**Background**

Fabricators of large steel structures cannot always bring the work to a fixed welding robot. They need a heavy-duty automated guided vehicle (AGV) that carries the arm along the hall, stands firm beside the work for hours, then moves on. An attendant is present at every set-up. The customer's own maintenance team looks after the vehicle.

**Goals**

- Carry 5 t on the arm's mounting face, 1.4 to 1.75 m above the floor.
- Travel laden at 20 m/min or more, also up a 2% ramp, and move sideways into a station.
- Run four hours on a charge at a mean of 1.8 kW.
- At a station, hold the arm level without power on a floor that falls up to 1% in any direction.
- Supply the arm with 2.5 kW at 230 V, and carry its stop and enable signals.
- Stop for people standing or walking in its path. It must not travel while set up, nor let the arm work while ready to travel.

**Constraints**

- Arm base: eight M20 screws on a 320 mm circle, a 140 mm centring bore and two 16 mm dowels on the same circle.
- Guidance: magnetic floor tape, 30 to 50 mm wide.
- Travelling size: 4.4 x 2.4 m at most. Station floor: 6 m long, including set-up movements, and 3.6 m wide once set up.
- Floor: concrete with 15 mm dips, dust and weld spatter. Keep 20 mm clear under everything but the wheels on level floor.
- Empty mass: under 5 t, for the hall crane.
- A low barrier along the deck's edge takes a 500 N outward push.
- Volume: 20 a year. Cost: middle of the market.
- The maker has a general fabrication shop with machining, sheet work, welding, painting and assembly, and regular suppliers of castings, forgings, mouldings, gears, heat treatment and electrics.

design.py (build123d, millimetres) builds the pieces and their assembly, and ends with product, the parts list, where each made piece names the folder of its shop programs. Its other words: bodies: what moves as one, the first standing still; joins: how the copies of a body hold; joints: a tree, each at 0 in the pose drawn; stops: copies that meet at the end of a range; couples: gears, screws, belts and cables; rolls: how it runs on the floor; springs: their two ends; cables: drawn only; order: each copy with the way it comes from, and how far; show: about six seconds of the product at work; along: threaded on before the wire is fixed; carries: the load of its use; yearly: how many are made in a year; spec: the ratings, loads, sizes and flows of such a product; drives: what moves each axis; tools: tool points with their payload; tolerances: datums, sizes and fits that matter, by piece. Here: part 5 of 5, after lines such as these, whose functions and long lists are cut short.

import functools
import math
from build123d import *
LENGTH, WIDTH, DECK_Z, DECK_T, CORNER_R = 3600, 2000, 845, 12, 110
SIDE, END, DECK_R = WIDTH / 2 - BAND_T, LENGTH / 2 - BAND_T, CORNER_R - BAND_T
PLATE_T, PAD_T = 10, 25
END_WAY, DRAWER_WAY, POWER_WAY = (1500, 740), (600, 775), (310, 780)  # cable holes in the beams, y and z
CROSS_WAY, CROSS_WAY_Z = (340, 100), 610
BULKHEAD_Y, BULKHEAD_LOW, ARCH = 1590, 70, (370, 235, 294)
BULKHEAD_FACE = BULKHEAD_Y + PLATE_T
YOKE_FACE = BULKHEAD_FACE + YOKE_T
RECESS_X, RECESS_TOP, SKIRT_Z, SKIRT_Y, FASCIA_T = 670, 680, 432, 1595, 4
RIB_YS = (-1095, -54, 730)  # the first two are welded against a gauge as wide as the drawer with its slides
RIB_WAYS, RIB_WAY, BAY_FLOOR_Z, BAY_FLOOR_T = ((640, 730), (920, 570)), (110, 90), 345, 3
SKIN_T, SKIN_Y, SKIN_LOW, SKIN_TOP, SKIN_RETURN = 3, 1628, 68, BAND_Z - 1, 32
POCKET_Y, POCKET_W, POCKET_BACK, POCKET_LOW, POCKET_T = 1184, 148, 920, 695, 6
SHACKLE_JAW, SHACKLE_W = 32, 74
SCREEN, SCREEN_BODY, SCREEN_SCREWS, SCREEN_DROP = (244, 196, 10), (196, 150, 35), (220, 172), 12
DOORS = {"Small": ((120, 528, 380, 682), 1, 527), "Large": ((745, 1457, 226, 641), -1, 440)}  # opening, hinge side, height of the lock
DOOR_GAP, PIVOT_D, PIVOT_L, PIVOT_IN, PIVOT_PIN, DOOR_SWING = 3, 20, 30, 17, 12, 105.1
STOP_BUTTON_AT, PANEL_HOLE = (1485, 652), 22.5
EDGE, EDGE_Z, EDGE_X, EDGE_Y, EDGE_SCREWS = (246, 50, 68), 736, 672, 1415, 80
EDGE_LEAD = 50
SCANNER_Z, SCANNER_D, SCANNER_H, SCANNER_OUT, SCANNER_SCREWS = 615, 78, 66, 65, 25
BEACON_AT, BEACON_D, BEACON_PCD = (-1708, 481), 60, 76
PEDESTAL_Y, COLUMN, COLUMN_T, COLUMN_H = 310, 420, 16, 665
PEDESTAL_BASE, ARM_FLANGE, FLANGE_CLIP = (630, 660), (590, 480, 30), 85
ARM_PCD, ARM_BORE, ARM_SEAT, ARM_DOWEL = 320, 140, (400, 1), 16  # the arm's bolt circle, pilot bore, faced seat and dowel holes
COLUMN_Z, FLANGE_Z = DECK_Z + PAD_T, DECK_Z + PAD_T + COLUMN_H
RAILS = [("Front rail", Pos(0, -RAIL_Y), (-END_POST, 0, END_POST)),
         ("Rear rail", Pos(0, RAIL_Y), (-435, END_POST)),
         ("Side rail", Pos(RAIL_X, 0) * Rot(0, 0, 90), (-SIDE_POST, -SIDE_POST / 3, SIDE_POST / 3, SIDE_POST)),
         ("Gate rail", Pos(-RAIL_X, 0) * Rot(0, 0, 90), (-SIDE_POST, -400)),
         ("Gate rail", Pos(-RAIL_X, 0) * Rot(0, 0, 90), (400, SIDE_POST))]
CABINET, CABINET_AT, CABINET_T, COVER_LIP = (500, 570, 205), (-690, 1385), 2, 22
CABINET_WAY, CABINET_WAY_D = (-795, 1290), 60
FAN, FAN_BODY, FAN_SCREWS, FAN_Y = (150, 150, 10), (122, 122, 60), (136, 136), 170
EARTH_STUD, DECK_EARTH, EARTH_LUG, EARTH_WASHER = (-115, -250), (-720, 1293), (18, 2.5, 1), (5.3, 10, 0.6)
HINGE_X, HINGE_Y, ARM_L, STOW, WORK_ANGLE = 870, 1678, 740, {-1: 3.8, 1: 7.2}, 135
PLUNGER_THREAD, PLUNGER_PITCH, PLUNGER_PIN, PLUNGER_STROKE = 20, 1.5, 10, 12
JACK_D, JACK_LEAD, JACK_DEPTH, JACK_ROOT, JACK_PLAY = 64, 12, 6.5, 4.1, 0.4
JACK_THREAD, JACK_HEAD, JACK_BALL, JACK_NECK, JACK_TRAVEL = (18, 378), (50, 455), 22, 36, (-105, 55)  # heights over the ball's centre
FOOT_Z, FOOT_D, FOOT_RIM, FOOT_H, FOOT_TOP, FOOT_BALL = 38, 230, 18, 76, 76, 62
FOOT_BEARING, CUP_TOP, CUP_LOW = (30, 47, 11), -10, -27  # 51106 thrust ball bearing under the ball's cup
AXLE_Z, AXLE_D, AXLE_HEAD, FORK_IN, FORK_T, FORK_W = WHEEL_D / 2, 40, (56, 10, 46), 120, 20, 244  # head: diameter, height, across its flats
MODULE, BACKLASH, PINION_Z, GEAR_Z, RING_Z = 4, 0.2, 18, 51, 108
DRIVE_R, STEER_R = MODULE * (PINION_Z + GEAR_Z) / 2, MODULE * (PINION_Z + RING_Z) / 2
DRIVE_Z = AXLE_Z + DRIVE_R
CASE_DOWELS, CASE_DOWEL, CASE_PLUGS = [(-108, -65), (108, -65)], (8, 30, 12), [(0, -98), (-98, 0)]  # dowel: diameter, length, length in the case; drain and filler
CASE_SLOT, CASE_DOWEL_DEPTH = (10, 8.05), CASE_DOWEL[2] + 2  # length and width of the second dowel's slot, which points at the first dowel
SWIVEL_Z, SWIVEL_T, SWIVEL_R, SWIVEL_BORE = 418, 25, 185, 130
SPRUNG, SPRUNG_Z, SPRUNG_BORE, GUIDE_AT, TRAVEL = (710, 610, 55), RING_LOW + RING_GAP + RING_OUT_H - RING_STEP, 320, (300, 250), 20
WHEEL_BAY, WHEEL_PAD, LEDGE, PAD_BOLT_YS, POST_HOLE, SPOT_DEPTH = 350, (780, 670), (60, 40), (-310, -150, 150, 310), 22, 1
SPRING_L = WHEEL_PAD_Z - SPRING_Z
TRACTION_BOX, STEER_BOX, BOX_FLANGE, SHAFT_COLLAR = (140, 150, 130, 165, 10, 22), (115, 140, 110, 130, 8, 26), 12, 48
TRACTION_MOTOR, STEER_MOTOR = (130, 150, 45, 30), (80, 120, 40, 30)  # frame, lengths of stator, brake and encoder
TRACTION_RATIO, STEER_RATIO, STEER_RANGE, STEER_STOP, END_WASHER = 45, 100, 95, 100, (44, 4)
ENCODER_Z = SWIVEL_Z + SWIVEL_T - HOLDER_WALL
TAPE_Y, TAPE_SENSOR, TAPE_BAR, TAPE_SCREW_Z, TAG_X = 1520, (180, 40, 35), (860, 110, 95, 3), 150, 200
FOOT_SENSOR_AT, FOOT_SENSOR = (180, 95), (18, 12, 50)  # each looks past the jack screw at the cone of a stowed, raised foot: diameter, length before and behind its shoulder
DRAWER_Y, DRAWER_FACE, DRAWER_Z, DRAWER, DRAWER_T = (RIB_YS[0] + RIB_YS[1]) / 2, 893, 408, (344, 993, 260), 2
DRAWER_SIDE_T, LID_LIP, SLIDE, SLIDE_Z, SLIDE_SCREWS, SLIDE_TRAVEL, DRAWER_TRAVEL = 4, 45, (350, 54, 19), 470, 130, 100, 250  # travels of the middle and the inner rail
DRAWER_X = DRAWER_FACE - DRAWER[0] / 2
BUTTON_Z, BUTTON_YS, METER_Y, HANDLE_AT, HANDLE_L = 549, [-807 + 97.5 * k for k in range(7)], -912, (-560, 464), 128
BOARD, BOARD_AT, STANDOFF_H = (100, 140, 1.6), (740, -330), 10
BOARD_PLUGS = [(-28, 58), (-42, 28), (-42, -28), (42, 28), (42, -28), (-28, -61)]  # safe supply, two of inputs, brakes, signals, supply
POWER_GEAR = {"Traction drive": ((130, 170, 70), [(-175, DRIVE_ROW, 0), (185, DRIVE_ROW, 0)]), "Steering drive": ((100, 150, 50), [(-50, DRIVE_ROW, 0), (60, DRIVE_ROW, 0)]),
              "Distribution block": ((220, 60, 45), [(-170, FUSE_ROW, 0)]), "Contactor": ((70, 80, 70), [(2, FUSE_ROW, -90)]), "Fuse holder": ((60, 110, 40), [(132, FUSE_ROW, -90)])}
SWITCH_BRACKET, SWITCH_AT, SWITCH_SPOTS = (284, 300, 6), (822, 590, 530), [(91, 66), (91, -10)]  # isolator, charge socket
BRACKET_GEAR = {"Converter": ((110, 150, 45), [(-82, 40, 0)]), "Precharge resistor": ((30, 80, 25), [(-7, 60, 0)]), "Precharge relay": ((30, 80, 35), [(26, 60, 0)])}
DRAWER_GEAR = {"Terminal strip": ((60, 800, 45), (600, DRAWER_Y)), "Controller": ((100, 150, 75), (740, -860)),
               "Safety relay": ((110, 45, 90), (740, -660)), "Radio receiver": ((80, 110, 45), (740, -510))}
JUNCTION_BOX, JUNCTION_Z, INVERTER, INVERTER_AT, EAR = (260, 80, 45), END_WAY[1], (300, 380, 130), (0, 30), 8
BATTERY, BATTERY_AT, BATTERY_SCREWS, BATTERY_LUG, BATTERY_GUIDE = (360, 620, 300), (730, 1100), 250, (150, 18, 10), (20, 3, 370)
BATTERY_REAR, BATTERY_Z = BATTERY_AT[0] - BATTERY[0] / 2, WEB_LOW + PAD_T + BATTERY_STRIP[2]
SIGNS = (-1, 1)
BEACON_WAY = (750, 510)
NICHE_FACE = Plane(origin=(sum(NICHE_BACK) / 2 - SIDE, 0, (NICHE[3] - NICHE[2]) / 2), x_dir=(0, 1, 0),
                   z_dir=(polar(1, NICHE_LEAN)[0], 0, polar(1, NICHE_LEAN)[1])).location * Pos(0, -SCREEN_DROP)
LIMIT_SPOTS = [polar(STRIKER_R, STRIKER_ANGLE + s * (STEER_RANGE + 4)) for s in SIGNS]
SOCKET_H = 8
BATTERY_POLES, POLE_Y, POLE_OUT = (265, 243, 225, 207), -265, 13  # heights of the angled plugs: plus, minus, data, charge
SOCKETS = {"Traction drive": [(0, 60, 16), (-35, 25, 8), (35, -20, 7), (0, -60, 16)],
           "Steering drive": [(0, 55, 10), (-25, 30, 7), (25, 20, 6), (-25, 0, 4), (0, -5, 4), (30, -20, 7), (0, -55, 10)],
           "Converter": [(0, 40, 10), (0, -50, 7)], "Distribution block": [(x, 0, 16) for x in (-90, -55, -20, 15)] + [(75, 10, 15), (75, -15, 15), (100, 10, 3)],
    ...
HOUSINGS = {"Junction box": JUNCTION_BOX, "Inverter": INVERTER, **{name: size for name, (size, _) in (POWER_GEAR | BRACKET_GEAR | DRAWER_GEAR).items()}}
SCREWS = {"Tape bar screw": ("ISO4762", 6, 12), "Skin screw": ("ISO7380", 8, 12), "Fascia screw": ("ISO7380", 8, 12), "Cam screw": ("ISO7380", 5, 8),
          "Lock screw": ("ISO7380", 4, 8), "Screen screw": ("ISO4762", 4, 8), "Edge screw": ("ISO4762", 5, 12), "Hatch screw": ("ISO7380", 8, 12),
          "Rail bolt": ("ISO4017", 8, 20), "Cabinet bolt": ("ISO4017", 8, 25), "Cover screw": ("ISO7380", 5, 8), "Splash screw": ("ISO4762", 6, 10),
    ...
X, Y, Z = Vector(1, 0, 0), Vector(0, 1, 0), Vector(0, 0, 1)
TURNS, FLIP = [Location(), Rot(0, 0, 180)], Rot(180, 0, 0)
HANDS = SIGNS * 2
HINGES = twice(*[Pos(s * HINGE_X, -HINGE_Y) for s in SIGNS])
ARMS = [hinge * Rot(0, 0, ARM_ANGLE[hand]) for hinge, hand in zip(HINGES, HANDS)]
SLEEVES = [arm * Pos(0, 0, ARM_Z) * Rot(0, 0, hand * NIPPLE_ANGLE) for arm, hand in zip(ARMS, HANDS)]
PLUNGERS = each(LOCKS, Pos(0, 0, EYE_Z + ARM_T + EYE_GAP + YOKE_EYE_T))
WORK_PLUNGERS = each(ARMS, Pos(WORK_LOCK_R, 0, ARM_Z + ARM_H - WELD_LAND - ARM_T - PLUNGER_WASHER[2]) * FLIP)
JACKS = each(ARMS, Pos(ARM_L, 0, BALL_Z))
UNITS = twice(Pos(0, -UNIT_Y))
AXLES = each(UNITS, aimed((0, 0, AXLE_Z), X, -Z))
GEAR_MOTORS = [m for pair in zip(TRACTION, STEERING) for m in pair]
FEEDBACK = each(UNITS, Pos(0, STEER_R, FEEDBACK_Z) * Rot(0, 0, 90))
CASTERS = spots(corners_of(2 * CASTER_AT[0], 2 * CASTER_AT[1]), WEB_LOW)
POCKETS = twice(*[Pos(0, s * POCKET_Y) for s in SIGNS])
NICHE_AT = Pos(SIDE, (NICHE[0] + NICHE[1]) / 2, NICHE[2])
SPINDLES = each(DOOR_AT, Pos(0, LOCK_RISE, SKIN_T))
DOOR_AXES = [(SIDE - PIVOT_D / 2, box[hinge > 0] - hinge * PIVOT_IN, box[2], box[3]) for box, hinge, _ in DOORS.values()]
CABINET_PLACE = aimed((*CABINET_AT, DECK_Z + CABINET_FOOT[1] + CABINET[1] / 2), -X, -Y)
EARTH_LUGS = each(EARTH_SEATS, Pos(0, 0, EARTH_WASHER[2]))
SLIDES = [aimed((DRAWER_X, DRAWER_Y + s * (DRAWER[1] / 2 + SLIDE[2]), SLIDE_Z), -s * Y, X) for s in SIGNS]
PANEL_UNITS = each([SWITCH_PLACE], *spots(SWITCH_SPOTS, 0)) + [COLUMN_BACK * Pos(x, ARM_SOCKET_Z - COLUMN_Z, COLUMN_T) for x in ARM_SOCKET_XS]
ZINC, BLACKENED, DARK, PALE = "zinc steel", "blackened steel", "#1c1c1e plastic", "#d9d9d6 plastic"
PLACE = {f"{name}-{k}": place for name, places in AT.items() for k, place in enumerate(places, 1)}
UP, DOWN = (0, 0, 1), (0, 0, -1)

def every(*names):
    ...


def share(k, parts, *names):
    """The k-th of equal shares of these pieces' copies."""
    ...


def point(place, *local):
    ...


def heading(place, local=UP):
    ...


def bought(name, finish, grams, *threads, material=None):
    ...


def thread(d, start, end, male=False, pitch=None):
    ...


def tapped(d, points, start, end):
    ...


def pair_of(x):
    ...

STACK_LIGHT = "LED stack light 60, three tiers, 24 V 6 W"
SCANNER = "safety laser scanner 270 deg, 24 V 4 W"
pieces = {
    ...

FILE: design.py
    "Scanner": bought(SCANNER, PALE, 380, *tapped(6, pair_of(SCANNER_SCREWS), 0, 15)),
    "Scanner window": bought(SCANNER, DARK, 20),
    "Stack light": bought(STACK_LIGHT, PALE, 380),
    "Green lens": bought(STACK_LIGHT, "#0e7a3a plastic", 30),
    "Amber lens": bought(STACK_LIGHT, "#f06a14 plastic", 30),
    "Red lens": bought(STACK_LIGHT, "#c01818 plastic", 30),
    "Tape sensor": bought("magnetic tape guide sensor, 16 points, 24 V", DARK, 350, *tapped(5, pair_of(70), 0, -12)),
    "Tag reader": bought("RFID tag reader, 24 V", DARK, 180, *tapped(5, pair_of(28), 0, -12)),
    "Foot sensor": bought("photoelectric sensor M18 with background suppression, range 150, 24 V", "nickel", 60, thread(FOOT_SENSOR[0], (0, 0, 0), (0, 0, 12 - FOOT_SENSOR[2]), True, 1)),
    "Sensor nut": bought("panel nut M18x1", "nickel", 8, thread(FOOT_SENSOR[0], (0, 0, 0), (0, 0, 7), pitch=1)),
}

CORNER_NAMES, END_NAMES = ("front left", "front right", "rear right", "rear left"), ("front", "rear")
CASTER_NAMES, SHACKLE_NAMES = ("front left", "rear left", "front right", "rear right"), ("front right", "rear right", "rear left", "front left")
bodies, joints, stops, couples, springs, drives = {"frame": ["Deck-1"]}, [], [], [], [], []


def joint(name, kind, on, copies_, place, axis=UP, **more):
    """A body of that name, and the joint that it moves on."""
    bodies[name] = copies_
    joints.append({"name": name, "type": kind, "on": on, "moves": name, "at": point(place, 0, 0, 0), "axis": heading(place, axis), **more})


for k, (corner, hand) in enumerate(zip(CORNER_NAMES, HANDS)):
    arm, mate, pin, n = f"{corner} arm", f"{CORNER_NAMES[k ^ 1]} arm", f"{corner} lock pin", k + 1
    pins_out = {f"{CORNER_NAMES[i]} lock pin": PLUNGER_STROKE for i in (k, k ^ 1)}
    both_out = {f"{CORNER_NAMES[i]} arm": WORK_ANGLE - STOW[HANDS[i]] for i in (k | 1, k & 2)}
    joint(pin, "slide", "frame", [f"Plunger pin-{n}"], PLUNGERS[k], range=[0, PLUNGER_STROKE], holds_by=share(k, 4, "Plunger pin", "Plunger body"))
    joint(arm, "hinge", "frame", share(k, 4, "Arm sleeve", "Grease nipple", "Arm bush", "Arm web", "Arm back web", "Arm top", "Arm bottom", "Arm eye", "Jack nut", "Work plunger body", "Plunger washer"),
          SLEEVES[k], (0, 0, hand), range=[0, 180 - STOW[hand]], after={pin: PLUNGER_STROKE} if hand > 0 else {**pins_out, mate: 90}, holds_by=share(k, 4, "Plunger pin", "Arm eye"))
    joint(f"{corner} work pin", "slide", arm, [f"Work plunger pin-{n}"], WORK_PLUNGERS[k], DOWN, range=[0, PLUNGER_STROKE], after={**pins_out, **both_out},
          holds_by=share(k, 4, "Work plunger pin", "Work plunger body"))
    joint(f"{corner} jack", "screw", arm, share(k, 4, "Jack screw", "Jack bar", "Bar screw", "Ball knob", "Foot screw"), JACKS[k], pitch=JACK_LEAD,
          range=[360 * mm / JACK_LEAD for mm in JACK_TRAVEL], after={**pins_out, **both_out})
    joint(f"{corner} cup", "ball", f"{corner} jack", share(k, 4, "Ball cup", "Foot bearing washer"), JACKS[k], range={"tilt": [-3, 3], "lean": [-3, 3], "turn": [-180, 180]}, holds_by="load")
    joint(f"{corner} foot", "hinge", f"{corner} cup", share(k, 4, "Jack foot", "Foot bearing race"), JACKS[k] * Pos(0, 0, CUP_LOW))
    stops += [{"joint": arm, "at": 0, "between": share(k, 4, "Arm back web", "Yoke eye")}, {"joint": arm, "at": 180 - STOW[hand], "between": share(k, 4, "Arm web", "Open stop")}]
    joint(f"{CASTER_NAMES[k]} caster", "hinge", "frame", [f"Caster fork-{n}"], CASTERS[k])
    joint(f"{CASTER_NAMES[k]} caster wheel", "hinge", f"{CASTER_NAMES[k]} caster", [f"Caster wheels-{n}"], PLACE[f"Caster wheels-{n}"])
    joint(f"{SHACKLE_NAMES[k]} shackle", "hinge", "frame", share(k, 4, "Shackle", "Shackle pin"), PLACE[f"Shackle pin-{n}"] * Pos(0, 0, -SHACKLE_W / 2), slack=True)

for k, end in enumerate(END_NAMES):
    sprung, fork, wheel, n = f"{end} suspension", f"{end} steering", f"{end} wheel", k + 1
    joint(sprung, "slide", "frame", share(k, 2, "Sprung plate", "Guide sleeve", "Sleeve nut", "Guide bush", "Guide wiper", "Spring seat", "Limit switch", "Steering stop", "Slewing outer ring", "Outer ring screw"),
          PLACE[f"Sprung plate-{n}"], range=[-TRAVEL, TRAVEL])
    joint(fork, "hinge", sprung, share(k, 2, "Swivel plate", "Slewing inner ring", "Inner ring screw", "Fork plate", "Drive plate", "Gear case", "Case seal", "Case screw", "Case plug", "Case dowel",
                                       "Gear guard", "Striker", "Wheel axle", "Axle washer", "Axle nut", "Cone spacer", "Seal spacer", "Bearing cone", "Gearbox screw", "Steering gearbox screw",
                                       "Encoder holder", "Holder screw", "Angle encoder", "Encoder screw", "Throat grommet",
                                       *[f"{kind} {part}" for kind in ("Traction", "Steering") for part in ("gearbox", "motor", "brake", "motor encoder")]),
          PLACE[f"Slewing inner ring-{n}"], range=[-STEER_RANGE, STEER_RANGE])
    joint(wheel, "hinge", fork, share(k, 2, "Wheel hub", "Tyre", "Wheel gear", "Gear screw", "Gear dowel", "Bearing cup", "Hub seal"), AXLES[k])
    joint(f"{end} feedback", "hinge", fork, share(k, 2, "Feedback gear", "Feedback screw", "Angle encoder shaft"), FEEDBACK[k])
    couples.append({"follows": f"{end} feedback", "drive": fork, "ratio": RING_Z / PINION_Z, "between": [f"Feedback gear-{n}", f"Slewing outer ring-{n}"]})
    for i, (kind, driven, mesh, ratio, reduction) in enumerate((("Traction", wheel, share(k, 2, "Traction pinion", "Wheel gear"), -GEAR_Z / PINION_Z, TRACTION_RATIO),
                                                                ("Steering", fork, share(k, 2, "Pinion", "Slewing outer ring"), RING_Z / PINION_Z, STEER_RATIO))):
        pinion, rotor, m = f"{end} {kind.lower()} pinion", f"{end} {kind.lower()} rotor", 2 * k + i
        joint(pinion, "hinge", fork, [f"{kind} shaft-{n}", mesh[0], *share(m, 4, "End washer", "End bolt")], GEAR_MOTORS[m])
        joint(rotor, "hinge", fork, [f"{kind} rotor-{n}"], GEAR_MOTORS[m] * Pos(0, 0, -200))
        couples += [{"follows": pinion, "drive": driven, "ratio": ratio, "between": mesh},
                    {"follows": rotor, "drive": pinion, "ratio": reduction, "between": [f"{kind} rotor-{n}", f"{kind} shaft-{n}"], "unit": True}]
    # Traction: 6.4 N m x 45 x 51 / 18 x 0.87, 22 m/min. Steering: 2.4 N m x 100 x 6 x 0.85.
    drives += [{"joint": wheel, "by": [f"Traction motor-{n}", f"Traction rotor-{n}"], "rated": 710, "peak": 1250, "speed": 141, "brake": True},
               {"joint": fork, "by": [f"Steering motor-{n}", f"Steering rotor-{n}"], "rated": 1200, "peak": 2000, "speed": 30, "brake": True}]
    stops += [{"joint": sprung, "at": TRAVEL, "between": [f"Guide sleeve-{4 * n}", f"Guide post-{4 * n}"]}, {"joint": sprung, "at": -TRAVEL, "between": [f"Guide sleeve-{4 * n}", f"Stop washer-{4 * n}"]}]
    springs += [{"copy": copy, "from": [sprung, point(PLACE[copy], 0, 0, 0)], "to": ["frame", point(PLACE[copy], 0, 0, SPRING_L)]} for copy in share(k, 2, "Wheel spring")]

for k, (name, (_, hinge, _)) in enumerate(DOORS.items()):
    leaf, lock = f"{name.lower()} door", f"{name.lower()} door lock"  # the cam runs up its ramp behind the stop, and leaves 0.3 of play
    joint(leaf, "hinge", "frame", [f"{name} door-1", *share(k, 2, "Door pivot", "Lock body", "Lock screw")], Pos(*DOOR_AXES[k][:3]), (0, 0, hinge),
          range=[0, DOOR_SWING], after={lock: 90}, holds_by=[f"Lock cam-{k + 1}", f"Door stop-{k + 1}"])
    joint(lock, "hinge", leaf, share(k, 2, "Lock handle", "Lock cam", "Cam screw") + every("Door keys")[k:], SPINDLES[k], (0, 0, hinge), range=[0, 90], holds_by=share(k, 2, "Lock handle", "Lock body"))
    stops += [{"joint": leaf, "at": 0, "between": [f"{name} door-1", f"Door stop-{k + 1}"]}, {"joint": leaf, "at": DOOR_SWING, "between": [f"{name} door-1", "Control skin-1"]}]

PANEL_DEVICES = ("Buzzer", "Power lamp", "Selector", "Panel stop button")
DRAWER_NUTS, CABINET_NUTS = every("Clinch nut")[:2 * len(DRAWER_GEAR)], every("Clinch nut")[2 * len(DRAWER_GEAR):]
RAIL_NAMES = [f"{end} drawer rail" for end in END_NAMES]
for k, rail_name in enumerate(RAIL_NAMES):
    joint(rail_name, "slide", "frame", share(k, 2, "Slide middle"), SLIDES[k], (1, 0, 0), range=[0, SLIDE_TRAVEL], holds_by=share(k, 2, "Slide middle", "Slide outer"))
joint("drawer", "slide", RAIL_NAMES[0], every("Drawer tray", "Drawer side", "Drawer lid", "Lid screw", "Slide inner", "Runner screw", "Drawer handle", "Handle screw", "Battery meter", "Meter nut", "Legend plate",
                                              *PANEL_DEVICES, "Panel nut", *DRAWER_GEAR, "Drawer gear screw", "Standoff", "Output board", "Board screw") + DRAWER_NUTS,
      Pos(DRAWER_X, DRAWER_Y, SLIDE_Z), (1, 0, 0), range=[0, DRAWER_TRAVEL], after=dict.fromkeys(RAIL_NAMES, SLIDE_TRAVEL),
      holds_by=["Slide inner-1", "Slide middle-1"])  # the latch's lever is left off


def joined(kind, these, those):
    """Each of these to the one of those that falls to it."""
    these, those = (every(names) if isinstance(names, str) else names for names in (these, those))
    return [[copy, those[i * len(those) // len(these)], kind] for i, copy in enumerate(these)]


CHEEKS = ["Cheek-1", "Beacon cheek-1", "Cheek-2", "Cheek-3"]
RIB_NAMES, GROMMETS = every("Drawer rib", "Rib"), every("End way grommet", "Drawer way grommet", "Power way grommet", "Rib grommet", "Cross way grommet", "Lead grommet", "Deck grommet")
RAIL_TUBES = every("Front rail", "Rear rail", "Side rail", "Gate rail")
RAIL_OF_POST = [k for k, (_, _, posts) in enumerate(RAILS) for _ in posts]
# MAG fillet and butt welds. Every seam where two plates of the frame meet is welded; the main ones are listed
WELDS = [*((name, "Deck") for name in ("Inner web", "Outer web", "Cross beam", "Bulkhead", "Drawer rib", "Rib", "Lifting pocket", "Pocket rib", "End band", "Side band", "Pedestal base", "Cabinet foot", CHEEKS)),
         ("Hatch coaming", "Deck"), ("Skin tab", [band for k in (1, 2) for band in (f"End band-{k}", *[f"Side band-{k}"] * 2, f"End band-{3 - k}", f"End band-{k}", f"End band-{3 - k}", *[f"End band-{k}"] * 4)]),
         *(("Cross beam", [web]) for web in every("Inner web")), ("Wheel ledge", "Deck"), ("Wheel ledge", [f"Inner web-{k}" for k in (1, 2, 2, 1)]),
         ("Beam flange", "Inner web"), ("Beam flange", "Outer web"), *(("Outer web", [plate]) for plate in every("Bulkhead")), (RIB_NAMES, "Outer web"), (RIB_NAMES, "Sill"),
         ("Short caster pad", "Outer web"), ("Short caster pad", "Bulkhead"), ("Short caster pad", RIB_NAMES[::3]),
         ("Long caster pad", "Outer web"), ("Long caster pad", every("Bulkhead")[::-1]), ("Long caster pad", RIB_NAMES[2::3]),
         *(("Sill", [plate]) for plate in every("Bulkhead")), ("Hinge knee", "Bulkhead"), ("Hinge knee", ["Short caster pad-1", "Long caster pad-2", "Short caster pad-2", "Long caster pad-1"]),
         ("Drawer rib", "Bay floor"), ("Battery guide", ["Long caster pad-1"]), ("Switch bracket", ["Rib-1"]),
         ("Yoke", "Bulkhead"), (CHEEKS, "Bulkhead"), ("Yoke gusset", CHEEKS), ("Corner floor", CHEEKS), ("Corner floor", "Yoke"), ("Scanner bracket", "Bulkhead"),
         ("Hinge lug", "Yoke"), ("Hinge boss", "Hinge lug"), (every("Hinge boss")[1::2], "Corner floor"), ("Open stop", "Yoke"), ("Yoke eye", "Yoke"),
         ("Pocket floor", "Lifting pocket"), ("Lifting lug", "Lifting pocket"), ("Pocket rib", "Lifting pocket"), ("Pocket rib", "Outer web"),
         *((wall, end) for wall in ("Column side", "Column face", "Column back") for end in ("Pedestal base", "Arm flange")), ("Column side", "Column face"), ("Column side", "Column back"),
         ("Rail post", "Rail foot"), ("Rail post", [RAIL_TUBES[k] for k in RAIL_OF_POST]), ("Rail cap", RAIL_TUBES),
         ("Screen niche", "Control skin"), ("Niche cheek", "Screen niche"), ("Pivot bracket", "Control skin"), ("Door stop", "Control skin"), ("Door pivot", every("Small door", "Large door")),
         ("Cabinet rim", "Cabinet"), ("Drawer side", "Drawer tray"), *((name, "Swivel plate") for name in ("Fork plate", "Drive plate", "Striker", "Gear guard")),
         *((web, name) for web in ("Arm web", "Arm back web") for name in ("Arm sleeve", "Jack nut", "Arm top", "Arm bottom")), ("Arm top", "Arm sleeve"), ("Arm bottom", "Arm sleeve"), ("Arm eye", "Arm back web")]
# A grommet is also held by a second lip behind its plate, which is left off
PRESSED = [("Arm bush", "Arm sleeve"), ("Guide bush", "Guide sleeve"), ("Guide wiper", "Guide sleeve"), ("Case seal", "Gear case"), ("Case dowel", "Drive plate"),
           ("Bearing cup", "Wheel hub"), ("Hub seal", "Wheel hub"), ("Gear dowel", "Wheel hub"), ("Standoff", "Drawer tray"),
           (DRAWER_NUTS, "Drawer tray"), (CABINET_NUTS, "Cabinet"), ("Earth stud", every("Cabinet", "Cabinet cover")),
           ("Cross way grommet", "Cross beam"), ("Throat grommet", "Swivel plate"), ("End way grommet", [f"{web} web-{k}" for k in (2, 2, 1, 1) for web in ("Inner", "Outer")]),
           ("Drawer way grommet", ["Inner web-1", "Outer web-1"]), ("Power way grommet", [f"{web} web-{k}" for k in (2, 1) for web in ("Inner", "Outer")]),
           ("Deck grommet", "Deck"), ("Cabinet grommet", "Cabinet"), ("Rib grommet", RIB_NAMES[:4]), ("Lead grommet", [f"Bulkhead-{k}" for k in (1, 1, 1, 2, 2, 2, 1)])]
joins = [j for these, those in WELDS for j in joined("weld", these, those)] + [j for these, those in PRESSED for j in joined("press", these, those)]
joins += joined("glue", "Tyre", "Wheel hub")  # its supplier casts the tyre onto the primed hub
joins += joined("glue", "Cover gasket", "Cabinet cover")


# ---- Cables
# They end in plugs or lugs and are tied down at each grommet; the ties are left off

def run(body, d, *corners, place=Location()):
    """Points and headings along straight lengths joined by bends of 3.2 diameters."""
    corners = [Vector(point(place, *c)) if isinstance(c, tuple) else c for c in corners]
    ways = [(b - a).normalized() for a, b in zip(corners, corners[1:])]
    stations = [(corners[0], ways[0])]
    for corner, a, b in zip(corners[1:], ways, ways[1:]):
        back = max(3.2 * d * math.tan(math.radians(a.get_angle(b) / 2)), d)
        stations += [(corner - a * back, a), (corner + b * back, b)]
    stations.append((corners[-1], ways[-1]))
    return [[body, [round(v, 2) for v in at], [round(v, 4) + 0 for v in way]] for at, way in stations]


def cable(d, *runs, finish="black rubber"):
    return {"d": d, "finish": finish, "through": [station for stations in runs for station in stations]}


def socket(copy, index):
    name = copy.rpartition("-")[0]
    return Vector(point(PLACE[copy], *SOCKETS[name][index][:2], HOUSINGS[name][2] + SOCKET_H))


def out_to(at, x):
    return Vector(x, at.Y, at.Z)


def jumper(d, a, b, level, finish="black rubber"):
    """From one socket of the power plate to another."""
    return cable(d, run("frame", d, a, out_to(a, level), out_to(b, level), b), finish=finish)


def to_drawer(d, y, *corners):
    """Ends in a loop that hangs from the middle of the drawer's travel."""
    x = DRAWER_GEAR["Terminal strip"][1][0] - 15
    return cable(d, run("frame", d, *corners), run("drawer", d, (x, y, DRAWER_Z + DRAWER[2] + 30), (x, y, STRIP_TOP)))


def drive_cables(k):
    """From the servo drives through the beam and the cross beams, and down the middle of the slewing ring."""
    s, unit, fork = SIGNS[k], UNITS[k], f"{END_NAMES[k]} steering"
    throat, motor_end = SWIVEL_Z + SWIVEL_T, -FORK_IN - FORK_T - TRACTION_BOX[1] - TRACTION_MOTOR[1]
    switch_top, switch_z, encoder_plug = SPRUNG_Z + PAD_T + 32, CROSS_WAY_Z + 10, ENCODER_Z - 38
    lanes = [("Traction drive", 0, 16, (700, 108, 780), -38, fork, [(-25, 20, throat), (-25, 20, 366), (-25, 160, 366), (-160, 160, 340), (-340, 78, DRIVE_Z), (motor_end + 30, 78, DRIVE_Z)]),
             ("Traction drive", 1, 8, (725, 88, 790), -20, fork, [(-5, 35, throat), (-5, 35, 385), (-5, 180, 385), (-160, 180, 350), (motor_end - 59, 125, DRIVE_Z), (motor_end - 59, 75.5, DRIVE_Z)]),
             ("Steering drive", 0, 10, (660, 72, 785), 22, fork, [(22, -22, throat), (22, -22, 370), (95, -STEER_R - 50, 370), (95, -STEER_R - 50, 175), (10, -STEER_R - 50, 175)]),
             ("Steering drive", 1, 7, (680, 58, 775), -6, fork, [(-6, -28, throat), (-6, -28, 385), (-95, -STEER_R, 385), (-95, -STEER_R, 104), (-53, -STEER_R, 104)]),
             ("Steering drive", 2, 6, (640, 46, 770), 8, fork, [(12, 25, throat), (12, 25, encoder_plug), (0, STEER_R - 38, encoder_plug)]),
             *[("Steering drive", 3 + i, 4, (745 + 10 * i, 36, 790 + 10 * i), math.copysign(90, x), f"{END_NAMES[k]} suspension",
                [(math.copysign(90, x), y + 40, switch_z), (math.copysign(90, x), y, switch_z), (x, y, switch_z), (x, y, switch_top)]) for i, (x, y) in enumerate(LIMIT_SPOTS)]]
    for drive, index, d, (level, aside, high), x, body, tail in lanes:
        start, y, lane = socket(f"{drive}-{k + 1}", index), POWER_WAY[0] + s * aside, Vector(point(unit, x, WHEEL_BAY - 20, CROSS_WAY_Z))
        feed = run("frame", d, start, out_to(start, level), (level, y, high), (lane.X, y, high), (lane.X, y, lane.Z), lane)
        yield cable(d, feed, run(body, d, *tail, place=unit), finish="orange rubber" if index == 0 else "black rubber")


def end_cables(k):
    """From the junction box to the stop buttons, safety edges and sensors of that end."""
    face, (way_y, way_z) = JUNCTION_BOX[2] + SOCKET_H - BULKHEAD_Y, END_WAY
    low, lead_x, lead_y = way_z - 20, EDGE_X - EDGE_LEAD, -EDGE_Y - EDGE_LEAD

    def lead(x, z, *corners):
        return cable(5, run("frame", 5, (x, face, z), *corners, place=TURNS[k]))

    def to_floor(x, down_x, *corners):
        """Down the bulkhead, clear of the swinging motor."""
        return lead(x, low, (x, 30 - way_y, low), (x, 30 - way_y, 560), (down_x, 8 - BULKHEAD_Y, 480), (down_x, 8 - BULKHEAD_Y, corners[0][2]), *corners)

    def to_tape(x, sensor_x):
        return to_floor(x, x, (sensor_x, -TAPE_Y, 150), (sensor_x, -TAPE_Y, BULKHEAD_LOW + 12))

    for x, s in ((-75, -1), (45, 1)):
        foot_x, foot_z, plug = s * FOOT_SENSOR_AT[0], FOOT_SENSOR_AT[1], FOOT_SENSOR[2] - BULKHEAD_Y
        yield to_floor(x, foot_x, (foot_x, plug + 25, foot_z + 35), (foot_x, plug + 25, foot_z), (foot_x, plug, foot_z))
    for s in SIGNS:
        x, button = s * 105, (-STOP_BUTTON_AT[0], STOP_BUTTON_AT[1])
        yield lead(x, way_z - 24, (x, -way_y, way_z - 24), (s * 800, -way_y, way_z - 24), (s * 870, *button), (s * (SIDE + SKIN_T - 44.5), *button))
        yield lead(x, way_z, (x, lead_y, way_z), (s * (SIDE + SKIN_T), lead_y, EDGE_Z))
        yield lead(x, way_z + 24, (x, -way_y - 15, way_z + 24), (s * lead_x, -way_y - 15, way_z + 24), (s * lead_x, -way_y - 60, EDGE_Z), (s * lead_x, -END - FASCIA_T, EDGE_Z))
    yield lead(-15, low, (-15, 10 - way_y, low), (0, 10 - way_y, SCANNER_Z), (0, -BULKHEAD_FACE - 3, SCANNER_Z))
    yield to_tape(-45, 0)
    if k == 0:
        yield to_tape(15, TAG_X)
        yield lead(75, low, (75, 20 - way_y, low), (BEACON_WAY[0], 20 - way_y, low - 12), (BEACON_WAY[0], 20 - way_y, BEACON_WAY[1]), (BEACON_WAY[0], -YOKE_FACE - 35, BEACON_WAY[1]),
                   (BEACON_WAY[0], *BEACON_AT), (RECESS_X, *BEACON_AT))
    s, y, lane_z = SIGNS[k], -DRAWER_WAY[0] + 20 * SIGNS[k], CROSS_WAY_Z + 25
    yield to_drawer(12, y + s * 260, (0, -s * face, way_z + 20), (0, s * (way_y - 50), way_z + 20), (130, s * (way_y - 50), lane_z), (130, y, lane_z), (130, y, DRAWER_WAY[1]),
                    (LOOP_X, y, DRAWER_WAY[1]), (LOOP_X, y + s * 60, DRAWER_WAY[1]))


def wire(d, finish, *corners):
    return cable(d, run("frame", d, *corners), finish=f"{finish} rubber")


def power_cables():
    plus, minus, data, charge = (Vector(BATTERY_AT[0] + BATTERY[0] / 2 + POLE_OUT, BATTERY_AT[1] + POLE_Y, BATTERY_Z + z) for z in BATTERY_POLES)
    isolator_in, isolator_out, charger, signals, mains = (Vector(point(PANEL_UNITS[k], x, 0, -45)) for k, x in ((0, 10), (0, -10), (1, 0), (2, 0), (3, 0)))
    fuse, block, contactor, relay, resistor, converter = ([socket(f"{name}-1", k) for k in range(len(SOCKETS[name]))]
                                                          for name in ("Fuse holder", "Distribution block", "Contactor", "Precharge relay", "Precharge resistor", "Converter"))
    behind = SWITCH_AT[1] + 100
    yield wire(15, "red", plus, isolator_in)
    for start, level, end, colour in ((isolator_out, 645, fuse[0], "red"), (minus, 665, fuse[1], "black")):
        yield wire(15, colour, start, (start.X, behind, start.Z), (level, behind, start.Z), (level, behind, end.Z), out_to(end, level), end)
    yield wire(10, "grey", charge, (charge.X, behind + 10, charge.Z), charger + 30 * Y, charger)
    yield jumper(15, fuse[2], contactor[0], 680, "red rubber")
    yield jumper(15, contactor[1], block[4], 680, "red rubber")
    yield jumper(15, fuse[3], block[5], 720)
    yield wire(3, "red", fuse[6], out_to(fuse[6], relay[1].X), (relay[1].X, fuse[6].Y, relay[1].Z), relay[1])
    yield wire(3, "red", relay[0], relay[0] - 20 * Y, resistor[0] - 30 * Y, resistor[0])
    yield wire(3, "red", resistor[1], resistor[1] - 40 * Y, (750, 460, 470), (635, 460, 470), (635, block[6].Y, 470), out_to(block[6], 635), block[6])
    yield wire(4, "grey", relay[2], relay[2] - 60 * Y, out_to(contactor[2], 780) + 3 * Y, contactor[2] + 3 * Y)
    for i, (drive, index, d) in enumerate((("Traction drive-1", 3, 16), ("Steering drive-1", 6, 10), ("Steering drive-2", 6, 10), ("Traction drive-2", 3, 16))):
        yield jumper(d, block[i], socket(drive, index), (700, 665, 650, 745)[i], "orange rubber")
    yield wire(7, "red", fuse[5], out_to(fuse[5], 760), (760, 490, fuse[5].Z), (converter[1].X, 490, converter[1].Z), converter[1])
    bus = [("Traction drive-1", 2), ("Steering drive-1", 5), ("Steering drive-2", 5), ("Traction drive-2", 2)]
    for a, b in zip(bus, bus[1:]):
        yield jumper(7, socket(*a) + 3.5 * Y, socket(*b) - 3.5 * Y, 650, "violet rubber")
    last = socket(*bus[-1]) + 3.5 * Y
    yield wire(6, "violet", data, (data.X, behind - 30, data.Z), (660, behind - 30, data.Z), out_to(last, 660), last)
    (way_x, way_z), (far_x, far_z) = RIB_WAYS
    for d, (*start, turn), z, y in ((10, (converter[0], converter[0] - 42 * Y, out_to(converter[0], 870) - 42 * Y), 20, -300), (6, (contactor[2] - 3 * Y, out_to(contactor[2], 810) - 3 * Y), 0, -270),
                                    (7, (socket(*bus[0]) - 3.5 * Y, out_to(socket(*bus[0]), 790) - 3.5 * Y), -20, -240)):
        yield to_drawer(d, y, *start, turn, (turn.X, 30, way_z + z), (way_x + 20, 30, way_z + z), (way_x + 20, -80, way_z + z), (LOOP_X, -130, way_z + z))
    y, lane_z, (drawer_y, drawer_z) = PEDESTAL_Y + 25, CROSS_WAY_Z + 25, DRAWER_WAY
    yield to_drawer(8, -drawer_y, signals, signals - 75 * Y, (40, y, COLUMN_Z + 100), (40, y, lane_z), (40, -drawer_y, lane_z), (40, -drawer_y, drawer_z),
                    (LOOP_X + 50, -drawer_y, drawer_z), (LOOP_X + 50, -drawer_y, drawer_z - 55), (LOOP_X, -drawer_y, drawer_z - 55))
    screen = NICHE_AT * NICHE_FACE
    back, behind = (Vector(point(screen, 0, 0, -SCREEN_BODY[2] - z)) for z in (6, 80))
    yield to_drawer(6, -830, back, behind, (way_x, back.Y, 660), (way_x, 15 - POCKET_Y, 680), (way_x, RIB_YS[0] - 40, way_z), (way_x, RIB_YS[0] + 35, way_z), (LOOP_X, RIB_YS[0] + 90, way_z))
    feed, (x, y), floor = fuse[4], CABINET_WAY, point(PLACE["Inverter-1"], 0, -INVERTER[1] / 2, 0)[2]
    yield cable(16, run("frame", 16, feed, out_to(feed, 830), (830, POWER_WAY[0], 795), (-far_x, POWER_WAY[0], 795), (-far_x, POWER_WAY[0], far_z + 12), (-far_x, y - 10, far_z + 12),
                        (x, y - 10, far_z + 12), (x, y - 10, floor)), finish="orange rubber")
    yield cable(10, run("frame", 10, (x, y + 12, floor), (x, y + 12, far_z - 15), (25 - far_x, y + 12, far_z - 15), (25 - far_x, PEDESTAL_Y + 25, far_z - 15), (25 - far_x, PEDESTAL_Y + 25, 765),
                        (-50, PEDESTAL_Y + 25, 765), (-50, PEDESTAL_Y + 25, COLUMN_Z + 100), mains - 75 * Y, mains))


def cabinet_cables():
    """From the inverter to the fan, and an earth wire each to cabinet, cover and deck."""
    green, (x, y), floor = "#6f9a1e rubber", EARTH_STUD, INVERTER_AT[1] - INVERTER[1] / 2
    cabinet, cover, deck = (Vector(point(lug, 0, EARTH_LUG[0], EARTH_LUG[1])) for lug in EARTH_LUGS)
    for lug, depth in ((cabinet, 40), (cover, 100)):
        yield cable(4, run("frame", 4, (x, floor, depth), (x, floor - 25, depth), lug + 17 * Z, lug, place=CABINET_PLACE), finish=green)
    drop = Vector(CABINET_WAY[0] + 13, deck.Y, point(CABINET_PLACE, 0, floor, 0)[2])
    yield cable(4, run("frame", 4, drop, (drop.X, drop.Y, DECK_Z + 30), deck - 17 * X, deck), finish=green)
    yield cable(6, run("frame", 6, (110, FAN_Y, CABINET_T + INVERTER[2]), (110, FAN_Y, CABINET[2] - 25), (FAN_BODY[0] / 2, FAN_Y, CABINET[2] - 25), place=CABINET_PLACE))


def drawer_cables():
    x = DRAWER_GEAR["Terminal strip"][1][0] + 5
    for y in (METER_Y, *BUTTON_YS):
        yield cable(5, run("drawer", 5, (DRAWER_FACE - (45 if y == METER_Y else 44.5), y, BUTTON_Z), (x, y, BUTTON_Z), (x, y, STRIP_TOP)), finish="blue rubber")
    board = [Vector(point(PLACE["Output board-1"], *at, BOARD[2])) for at in BOARD_PLUGS]
    for k, start in enumerate([socket(f"{name}-1", 0) for name in ("Controller", "Safety relay", "Radio receiver")] + board):
        y, high = start.Y + 14 * (k in (6, 7)), BUTTON_Z - 14 - 10 * (k > 5)
        yield cable(6, run("drawer", 6, start, (start.X, start.Y, high), (x + 15, y, high), (x + 15, y, STRIP_TOP)), finish="grey rubber")


STRIP_TOP = DRAWER_Z + DRAWER_T + DRAWER_GEAR["Terminal strip"][0][2]
LOOP_X = DRAWER_GEAR["Terminal strip"][1][0] - 15 + (SLIDE_TRAVEL + DRAWER_TRAVEL) / 2
# Rails
#   51.2 V, 160 A: battery, with a 200 A fuse at its pole > 300 A isolator > fuse holder; 70 mm2 plus and minus. Travel and the arm's work exclude each other.
#     Drives, 160 A fuse > contactor > distribution block. Together they draw 120 A at rated power; the controller holds them to 150 A.
#     Precharge, 5 A fuse > relay > resistor > distribution block. Only the drives' capacitors hang on it; the contactor closes when they report 95% of the battery's voltage.
#     Inverter, 80 A fuse, 16 mm2; converter, 15 A fuse, 2.5 mm2: both ahead of the contactor. Charge socket, 40 A, to the battery's manager and its 50 A fuse.
#   24 V, 20 A: converter > terminal strip > controller, safety relay, receiver, the output board's signals, meter, touchscreen, junction boxes, the drives' logic and encoders.
#   24 V safe, from the safety relay, each through two contacts in series: coils of contactor and precharge relay; torque off; the output board's brake supply, with the flywheel diodes behind it.
#   230 V, 13 A: inverter in the cabinet > arm socket (three cores) and filter fan; cabinet, cover and deck each have an earth wire on bare metal.
# Loads
#   Traction motors, 50 A, 100 A peak: traction drives, 16 mm cables of 16 mm2; brake (0.8 A) and encoder in the 8 mm cable.
#   Steering motors, 20 A, 35 A peak: steering drives, 10 mm cables of 4 mm2; brake (0.4 A) and encoder in the 7 mm cable.
#   Angle encoders and limit switches: steering drives' inputs, 6 and 4 mm cables. CAN, 24 V, torque off and brake lines: the violet chain from drive to drive, whose CAN ends at the battery's manager.
#   Stop buttons, edges, scanners, foot sensors: safety relay, through the junction boxes and their 12 mm trunks.
#     A stop button opens contactor and precharge relay, takes the torque off, drops the brakes, and stops the arm through the signal socket.
#     An edge or scanner stops travel toward its own side only, and leaves the bus and the arm's supply on. A held selector lets the vehicle creep away from it.
#     Travel needs all four feet seen stowed and raised; the arm's enable, on the signal socket's 8 mm cable, needs none of them seen.
#   Tape sensors, tag reader, selectors: controller. Stack light and buzzer: output board.
cables = [c for k in (0, 1) for c in (*drive_cables(k), *end_cables(k))] + [*power_cables(), *cabinet_cables(), *drawer_cables()]


# ---- Order of assembly

def put(copies_, way, travel):
    return [{"put": every(copies_) if isinstance(copies_, str) else copies_, "from": list(way), "travel": travel}]


def push(copies_, travel=None, way=UP):
    """Each copy comes along an axis of its own; a screw from just beyond its length."""
    copies_, ways = every(copies_) if isinstance(copies_, str) else copies_, {}
    for copy in copies_:
        ways.setdefault(tuple(heading(PLACE[copy], way)), []).append(copy)
    return [step for to, same in ways.items() for step in put(same, to, travel or SCREWS[same[0].rpartition("-")[0]][2] + 5)]


def first(copy):
    return [{"put": [copy] if isinstance(copy, str) else copy}]


def group(name, *steps):
    return [{"group": name, "steps": [step for some in steps for step in some]}]


def drive_unit(k):
    """Built on the bench, and lifted in whole. Gear motors and encoder also come out on the vehicle, each with its pinion."""
    def of(*names):
        return share(k, 2, *names)

    def gear_motor_on(i, kind, pinion, screws):
        name, m = f"{END_NAMES[k]} {kind.lower()} gear motor", 2 * k + i
        return (group(name, first(of(*[f"{kind} {part}" for part in ("gearbox", "shaft", "motor", "rotor", "brake", "motor encoder")])),
                      push(of(pinion), 50), push(share(m, 4, "End washer"), 10), push(share(m, 4, "End bolt")))
                + put([f"@{name}"], heading(GEAR_MOTORS[m], DOWN), 90) + push(of(screws)))

    wheel, case, feedback, plate, pad, unit = (f"{END_NAMES[k]} {what}" for what in ("wheel set", "gear case", "steering encoder", "sprung plate", "wheel pad", "drive unit"))
    near, far = (share(2 * k + i, 4, "Bearing cup", "Bearing cone") for i in (0, 1))
    return (group(case, first(of("Gear case")), push(of("Case seal"), 70, DOWN))
            + group(wheel, first(of("Wheel hub")), push(of("Tyre"), 170), push(near, 40), push(of("Cone spacer"), 200), push(far, 40), push(of("Seal spacer"), 25), push(of("Hub seal"), 25),
                    push(of("Gear dowel"), 60, DOWN), put([f"@{case}"], heading(AXLES[k], DOWN), 70), push(of("Wheel gear"), 50, DOWN), push(of("Gear screw")))
            + group(feedback, first(of("Encoder holder")), put(of("Angle encoder", "Angle encoder shaft"), DOWN, 65), push(of("Encoder screw")), push(of("Feedback gear"), 25), push(of("Feedback screw")))
            + group(plate, first(of("Sprung plate")), push(of("Guide sleeve"), 240, DOWN), push(of("Sleeve nut"), 215), push(of("Guide bush"), 45, DOWN), push(of("Guide wiper"), 15, DOWN),
                    push(of("Spring seat"), 200), push(of("Steering stop")))
            + group(pad, first(of("Wheel pad")), put(of("Guide post"), DOWN, 20), push(of("Post bolt")))
            + group(unit, first(of("Swivel plate")), put(of("Fork plate", "Drive plate"), DOWN, 30), put(of("Striker"), UP, 30), push(of("Gear guard"), 30), push(of("Throat grommet"), 30),
                    put([f"@{wheel}"], DOWN, 340), push(of("Wheel axle"), 330, DOWN), push(of("Axle washer"), 45), push(of("Axle nut"), 40),
                    push(of("Case dowel"), 35, DOWN), push(of("Case screw")), push(of("Case plug")), put(of("Slewing outer ring", "Slewing inner ring"), UP, 70), push(of("Inner ring screw")),
                    gear_motor_on(0, "Traction", "Traction pinion", "Gearbox screw"), gear_motor_on(1, "Steering", "Pinion", "Steering gearbox screw"),
                    put([f"@{feedback}"], DOWN, 60), push(of("Holder screw")), put([f"@{plate}"], UP, 90), push(of("Outer ring screw")), push(of("Limit switch"), 30),
                    put(of("Wheel spring"), UP, 190), put([f"@{pad}"], UP, 370), push(of("Stop washer"), 15), push(of("Stop bolt")))
            + put([f"@{unit}"], DOWN, 820) + push(of("Pad bolt")))


def outrigger(k):
    def of(*names):
        return share(k, 4, *names)

    name, foot, plunger = (f"{CORNER_NAMES[k]} {what}" for what in ("outrigger", "jack foot", "work plunger"))
    arm, hand = ARMS[k], HANDS[k]
    through_hand_hole = [{"put": [f"@{plunger}"], "path": [[0, 0, -55], heading(arm, (0, -90 * hand, 0))]}]
    screw_in = [{"put": of("Jack screw"), "from": list(UP), "travel": 240, "lead": JACK_LEAD, "at": point(JACKS[k], 0, 0, 0)}]
    swing_in = [{"put": [f"@{name}"], "from": heading(HINGES[k], (0, -1, 0)), "travel": 260, "aside": {f"Plunger pin-{k + 1}": [0, 0, PLUNGER_STROKE]}}]
    return (group(foot, first(of("Jack foot")), push(of("Foot bearing race", "Foot bearing washer"), 60), push(of("Ball cup"), 50))
            + group(plunger, first(of("Work plunger body", "Work plunger pin")), push(of("Plunger washer"), 25))
            + group(name, first(of("Arm sleeve")), put(of("Arm bottom"), heading(arm, (1, 0, 0)), 30), put(of("Jack nut"), heading(arm, (1, 0, 0)), 30), put(of("Arm top"), UP, 140),
                    put(of("Arm web"), heading(arm, (0, hand, 0)), 30), put(of("Arm back web"), heading(arm, (0, -hand, 0)), 30), push(of("Arm eye"), 30, (0, -1, 0)),
                    push(of("Arm bush"), 65, DOWN), push(of("Grease nipple"), 10), through_hand_hole, screw_in, push(of("Jack bar"), 220), push(of("Bar screw"), 30), push(of("Ball knob"), 22),
                    put([f"@{foot}"], DOWN, 50), push(of("Foot screw"), 50))
            + swing_in + put(of("Thrust washer"), heading(HINGES[k], (0, -1, 0)), 160) + put(of("Hinge pin"), DOWN, 480)
            + push(of("Pin keeper"), 20) + push(of("Keeper screw")) + push(of("Boss screw")))


def side_fittings(k):
    return [push(share(k, 4, "Safety edge"), 20), push(share(k, 4, "Edge screw")), push(share(k, 2, "Stop legend"), 10), push(share(k, 2, "Stop button"), 55), push(share(k, 2, "Stop button nut"), 50)]


def rail(k):
    own = [i for i, of in enumerate(RAIL_OF_POST) if of == k]
    return (group(f"rail {k + 1}", first(RAIL_TUBES[k]), push(share(k, 5, "Rail cap"), 12), put([f"Rail post-{i + 1}" for i in own], DOWN, 20), put([f"Rail foot-{i + 1}" for i in own], DOWN, 20))
            + put([f"@rail {k + 1}"], UP, 30) + push([f"Rail bolt-{2 * i + j}" for i in own for j in (1, 2)]))


def tape_head(k):
    name, screws = f"{END_NAMES[k]} tape head", every("Sensor screw")
    return (group(name, first(f"Tape bar-{k + 1}"), put([f"Tape sensor-{k + 1}", *every("Tag reader")[k:]], DOWN, 30), push(screws[2:4] if k else screws[:2] + screws[4:]),
                  push(share(k, 2, "Foot sensor"), 55), push(share(k, 2, "Sensor nut"), 50))
            + put([f"@{name}"], DOWN, 120) + push(share(k, 2, "Tape bar screw"), 100))


def earth_point(n):
    return push([f"Earth stud-{n}"], 15, DOWN) + [step for name in ("washer", "lug", "nut") for step in push([f"Earth {name}-{n}"], 15)]


def hang_door(k, name):
    low, high = share(k, 2, "Pivot bracket")
    return [put([f"@{name} door"], (-1, 0, 0), 40), put([low], DOWN, 15), put([high], UP, 15), push(share(k, 2, "Door stop"), 20, DOWN)]


OUT = (1, 0, 0)
PANEL_SCREWS, BRACKET_SCREWS = every("Power gear screw")[:-2 * len(BRACKET_GEAR)], every("Power gear screw")[-2 * len(BRACKET_GEAR):]

order = [step for steps in (
    first("Deck-1"), put("Inner web", DOWN, 30), put("Cross beam", DOWN, 410), put("Wheel ledge", DOWN, 410), put("Beam flange", DOWN, 30), push(["Outer web-1"], 30), push(["Outer web-2"], 30, DOWN),
    push("Bulkhead", 30), put("Pocket rib", DOWN, 540), push("Lifting pocket", 100, OUT), push("Lifting lug", 90, OUT), put("Pocket floor", DOWN, 30), push(RIB_NAMES, 460, OUT),
    push("Short caster pad", 470, OUT), push("Long caster pad", 470, OUT), put("Bay floor", OUT, 470), put("Battery guide", UP, 20), put("Switch bracket", OUT, 320), put("Sill", DOWN, 60), put("Hinge knee", DOWN, 240),
    push("Yoke", 30), push(CHEEKS, 190, (-1, 0, 0)), push("Yoke gusset", 190, (-1, 0, 0)), push("Corner floor", 190, (0, -1, 0)), push("Hinge lug", 190, (0, -1, 0)), push("Hinge boss", 170, (0, -1, 0)),
    push("Open stop", 190, (0, -1, 0)), push("Yoke eye", 190, (0, -1, 0)), push("Scanner bracket", 190), put("Hatch coaming", UP, 30),
    push("End band", 700, (0, -1, 0)), push("Side band", 30, OUT), *[put([tab], DOWN, 60) for tab in every("Skin tab")],
    group("pedestal", first("Arm flange-1"), put(every("Column face", "Column back"), DOWN, 30), push(["Column side-1"], 30, DOWN), push(["Column side-2"], 30), put("Pedestal base", DOWN, 30)),
    put(["@pedestal"], UP, 30), put("Cabinet foot", UP, 30), *[push([grommet], 20) for grommet in GROMMETS],
    put(share(0, 2, "Scanner", "Scanner window"), (0, -1, 0), 190), put(share(1, 2, "Scanner", "Scanner window"), (0, 1, 0), 190), push("Scanner screw"),
    push("Junction box", 30), push("Junction screw", 80),
    *[tape_head(k) for k in (0, 1)],
    drive_unit(0), drive_unit(1), *[put(share(k, 4, "Caster plate", "Caster fork", "Caster wheels"), DOWN, 240) for k in range(4)], push("Caster bolt", 270),
    *[put(share(k, 4, "Plunger body", "Plunger pin"), UP, 40) for k in range(4)],
    put(every("Stack light", "Green lens", "Amber lens", "Red lens"), (0, -1, 0), 150), push("Stack light screw", 420), *[outrigger(k) for k in range(4)],
    group("control drawer", first("Drawer tray-1"), push(["Drawer side-1"], 20), push(["Drawer side-2"], 20, DOWN), put("Standoff", DOWN, 15), push(DRAWER_NUTS, 5),
          *[push(share(k, 2, "Slide outer", "Slide middle", "Slide inner"), 20, DOWN) for k in (0, 1)], push("Runner screw"), put(every(*DRAWER_GEAR), UP, 270), push("Drawer gear screw"), put("Output board", UP, 270), push("Board screw"),
          push("Drawer handle", 20), push("Handle screw"), push("Battery meter", 50), push("Meter nut", 50), push("Legend plate", 10), push(every(*PANEL_DEVICES), 55), push("Panel nut", 50),
          put("Drawer lid", UP, 50), push("Lid screw")),
    put(["@control drawer"], OUT, 460), push("Slide screw"),
    group("power panel", first("Power plate-1"), push(every(*POWER_GEAR), 20), push(PANEL_SCREWS)), put(["@power panel"], DOWN, 700), push("Power plate screw"),
    push(every(*BRACKET_GEAR), 20), push(BRACKET_SCREWS),
    [{"put": every("Splash floor"), "path": [[0, 0, -100], [-60, 0, 0], [0, 0, -250]]}], push("Splash screw", 300),
    push(every("Isolator", "Charge socket", "Signal socket", "Arm socket"), 100), push("Socket screw", 60),
    put("Battery strip", UP, 20), push("Strip screw"), put("Battery", OUT, 460), push("Battery bolt"), push("Battery stop"),
    [{"put": [copy], "from": heading(place, OUT), "travel": 80} for copy, place in zip(every("Shackle"), POCKETS)], push("Shackle pin", 78),
    *[group(f"{name} door", first(f"{name} door-1"), put(share(k, 2, "Door pivot"), (-1, 0, 0), 20)) for k, name in enumerate(DOORS)],
    group("control side", first("Control skin-1"), push("Screen niche", 20, (-1, 0, 0)), put("Niche cheek", (-1, 0, 0), 70), *hang_door(0, "Small"), *hang_door(1, "Large"),
          put(share(0, 2, "Lock body", "Lock handle") + ["Door keys-1"], OUT, 20), put(share(1, 2, "Lock body", "Lock handle"), OUT, 20), push("Lock screw"), push("Lock cam", 15, DOWN), push("Cam screw"),
          push(every("Touchscreen", "Screen glass"), 100), push("Screen screw"), *side_fittings(0)),
    group("far side", first("Far skin-1"), *side_fittings(1)),
    [{"put": [name], "path": [[0, 0, -32], [s * 200, 0, 0]]} for name, s in (("@control side", 1), ("@far side", -1))], push("Skin screw"),
    *[group(f"{end} fascia", first(f"Fascia-{k + 1}"), push(share(k + 2, 4, "Safety edge"), 20), push(share(k + 2, 4, "Edge screw"))) + put([f"@{end} fascia"], (0, SIGNS[k], 0), 260) for k, end in enumerate(END_NAMES)],
    push("Fascia screw"), put("Hatch lid", UP, 30), push("Hatch screw"),
    push(["Earth washer-3"], 15), push(["Earth lug-3"], 15), push("Earth screw"),
    group("deck cabinet", first("Cabinet-1"), push("Cabinet rim", 10), push(CABINET_NUTS, 5), earth_point(1), push("Cabinet grommet", 10), push("Exhaust filter", 25), push(share(1, 2, "Fan screw"), 40)),
    put(["@deck cabinet"], UP, 30), [{"put": [clamp], "path": [[0, 0, 40], [0, 40 * s, 0]]} for clamp, s in zip(every("Cabinet clamp"), SIGNS)],
    push("Cabinet bolt", 50), push("Cabinet nut", 20), push("Inverter", 220), push("Inverter screw"),
    group("fan cover", first("Cabinet cover-1"), push("Cover gasket", 30), earth_point(2), push("Filter fan", 65), push(share(0, 2, "Fan screw"))),
    put(["@fan cover"], (-1, 0, 0), 70), push("Cover screw"),
    *[rail(k) for k in range(len(RAILS))]) for step in steps]

WORKING = {f"{corner} arm": WORK_ANGLE - STOW[hand] for corner, hand in zip(CORNER_NAMES, HANDS)}
# The gear case's slot fits its dowel across the flanks only.
SLOT_FLANKS = [[CASE_DOWELS[1][0], CASE_DOWELS[1][1] + s * CASE_SLOT[1] / 2, CASE_DOWEL_DEPTH / 2] for s in SIGNS]
tolerances = {"Gear case": {"features": [{"at": flank, "place": 0.02} for flank in SLOT_FLANKS]},
              "Drive plate": {"features": [{"at": [x, y, FORK_T / 2], "size": "H7", "position": 0.1} for x, y in CASE_DOWELS]}}
product = {
    "name": "Heavy guided platform with arm pedestal and outriggers",
    "yearly": 20,
    "pieces": pieces,
    "bodies": bodies,
    "joins": joins,
    "joints": joints,
    "stops": stops,
    "couples": couples,
    "springs": springs,
    "drives": drives,
    "rolls": {"along": [0, -1, 0], "wheels": [[f"{end} wheel", f"Tyre-{k + 1}"] for k, end in enumerate(END_NAMES)]
              + [[f"{corner} caster wheel", f"Caster wheels-{k + 1}"] for k, corner in enumerate(CASTER_NAMES)]},
    "tools": [{"on": "Arm flange-1", "at": [0, PEDESTAL_Y, FLANGE_Z + ARM_FLANGE[2] - ARM_SEAT[1]], "payload_kg": 5000}],
    "carries": [{"on": ["Arm flange-1"], "newtons": 49000}],
    "cables": cables,
    "order": order,
    "tolerances": tolerances,
    "show": [{"move": {"roll": 900}, "seconds": 2, "light": True},
             {"move": {f"{end} steering": 90 for end in END_NAMES}, "seconds": 1},
             {"move": {f"{end} steering": 0 for end in END_NAMES}, "seconds": 0.6},
             {"move": {f"{corner} lock pin": PLUNGER_STROKE for corner in CORNER_NAMES}, "seconds": 0.3},
             {"move": dict(list(WORKING.items())[1::2]), "seconds": 1},
             {"move": dict(list(WORKING.items())[::2]), "seconds": 1},
             {"move": {f"{corner} work pin": PLUNGER_STROKE for corner in CORNER_NAMES}, "seconds": 0.2},
             {"move": {f"{corner} jack": -360 * FOOT_Z / JACK_LEAD for corner in CORNER_NAMES}, "seconds": 1.5}],
    "spec": {"size": [None, None, FLANGE_Z + ARM_FLANGE[2]], "grams": 4000000, "volts": 51.2, "watts": 1800, "run_hours": 4,
             "mates": [["Arm flange-1", f"PCD {ARM_PCD}"]],
             "loads": [{"on": "Jack foot-1", "newtons": 25000, "way": list(UP)}, {"on": "Gate rail-1", "newtons": 500, "way": [-1, 0, 0]}]},
}
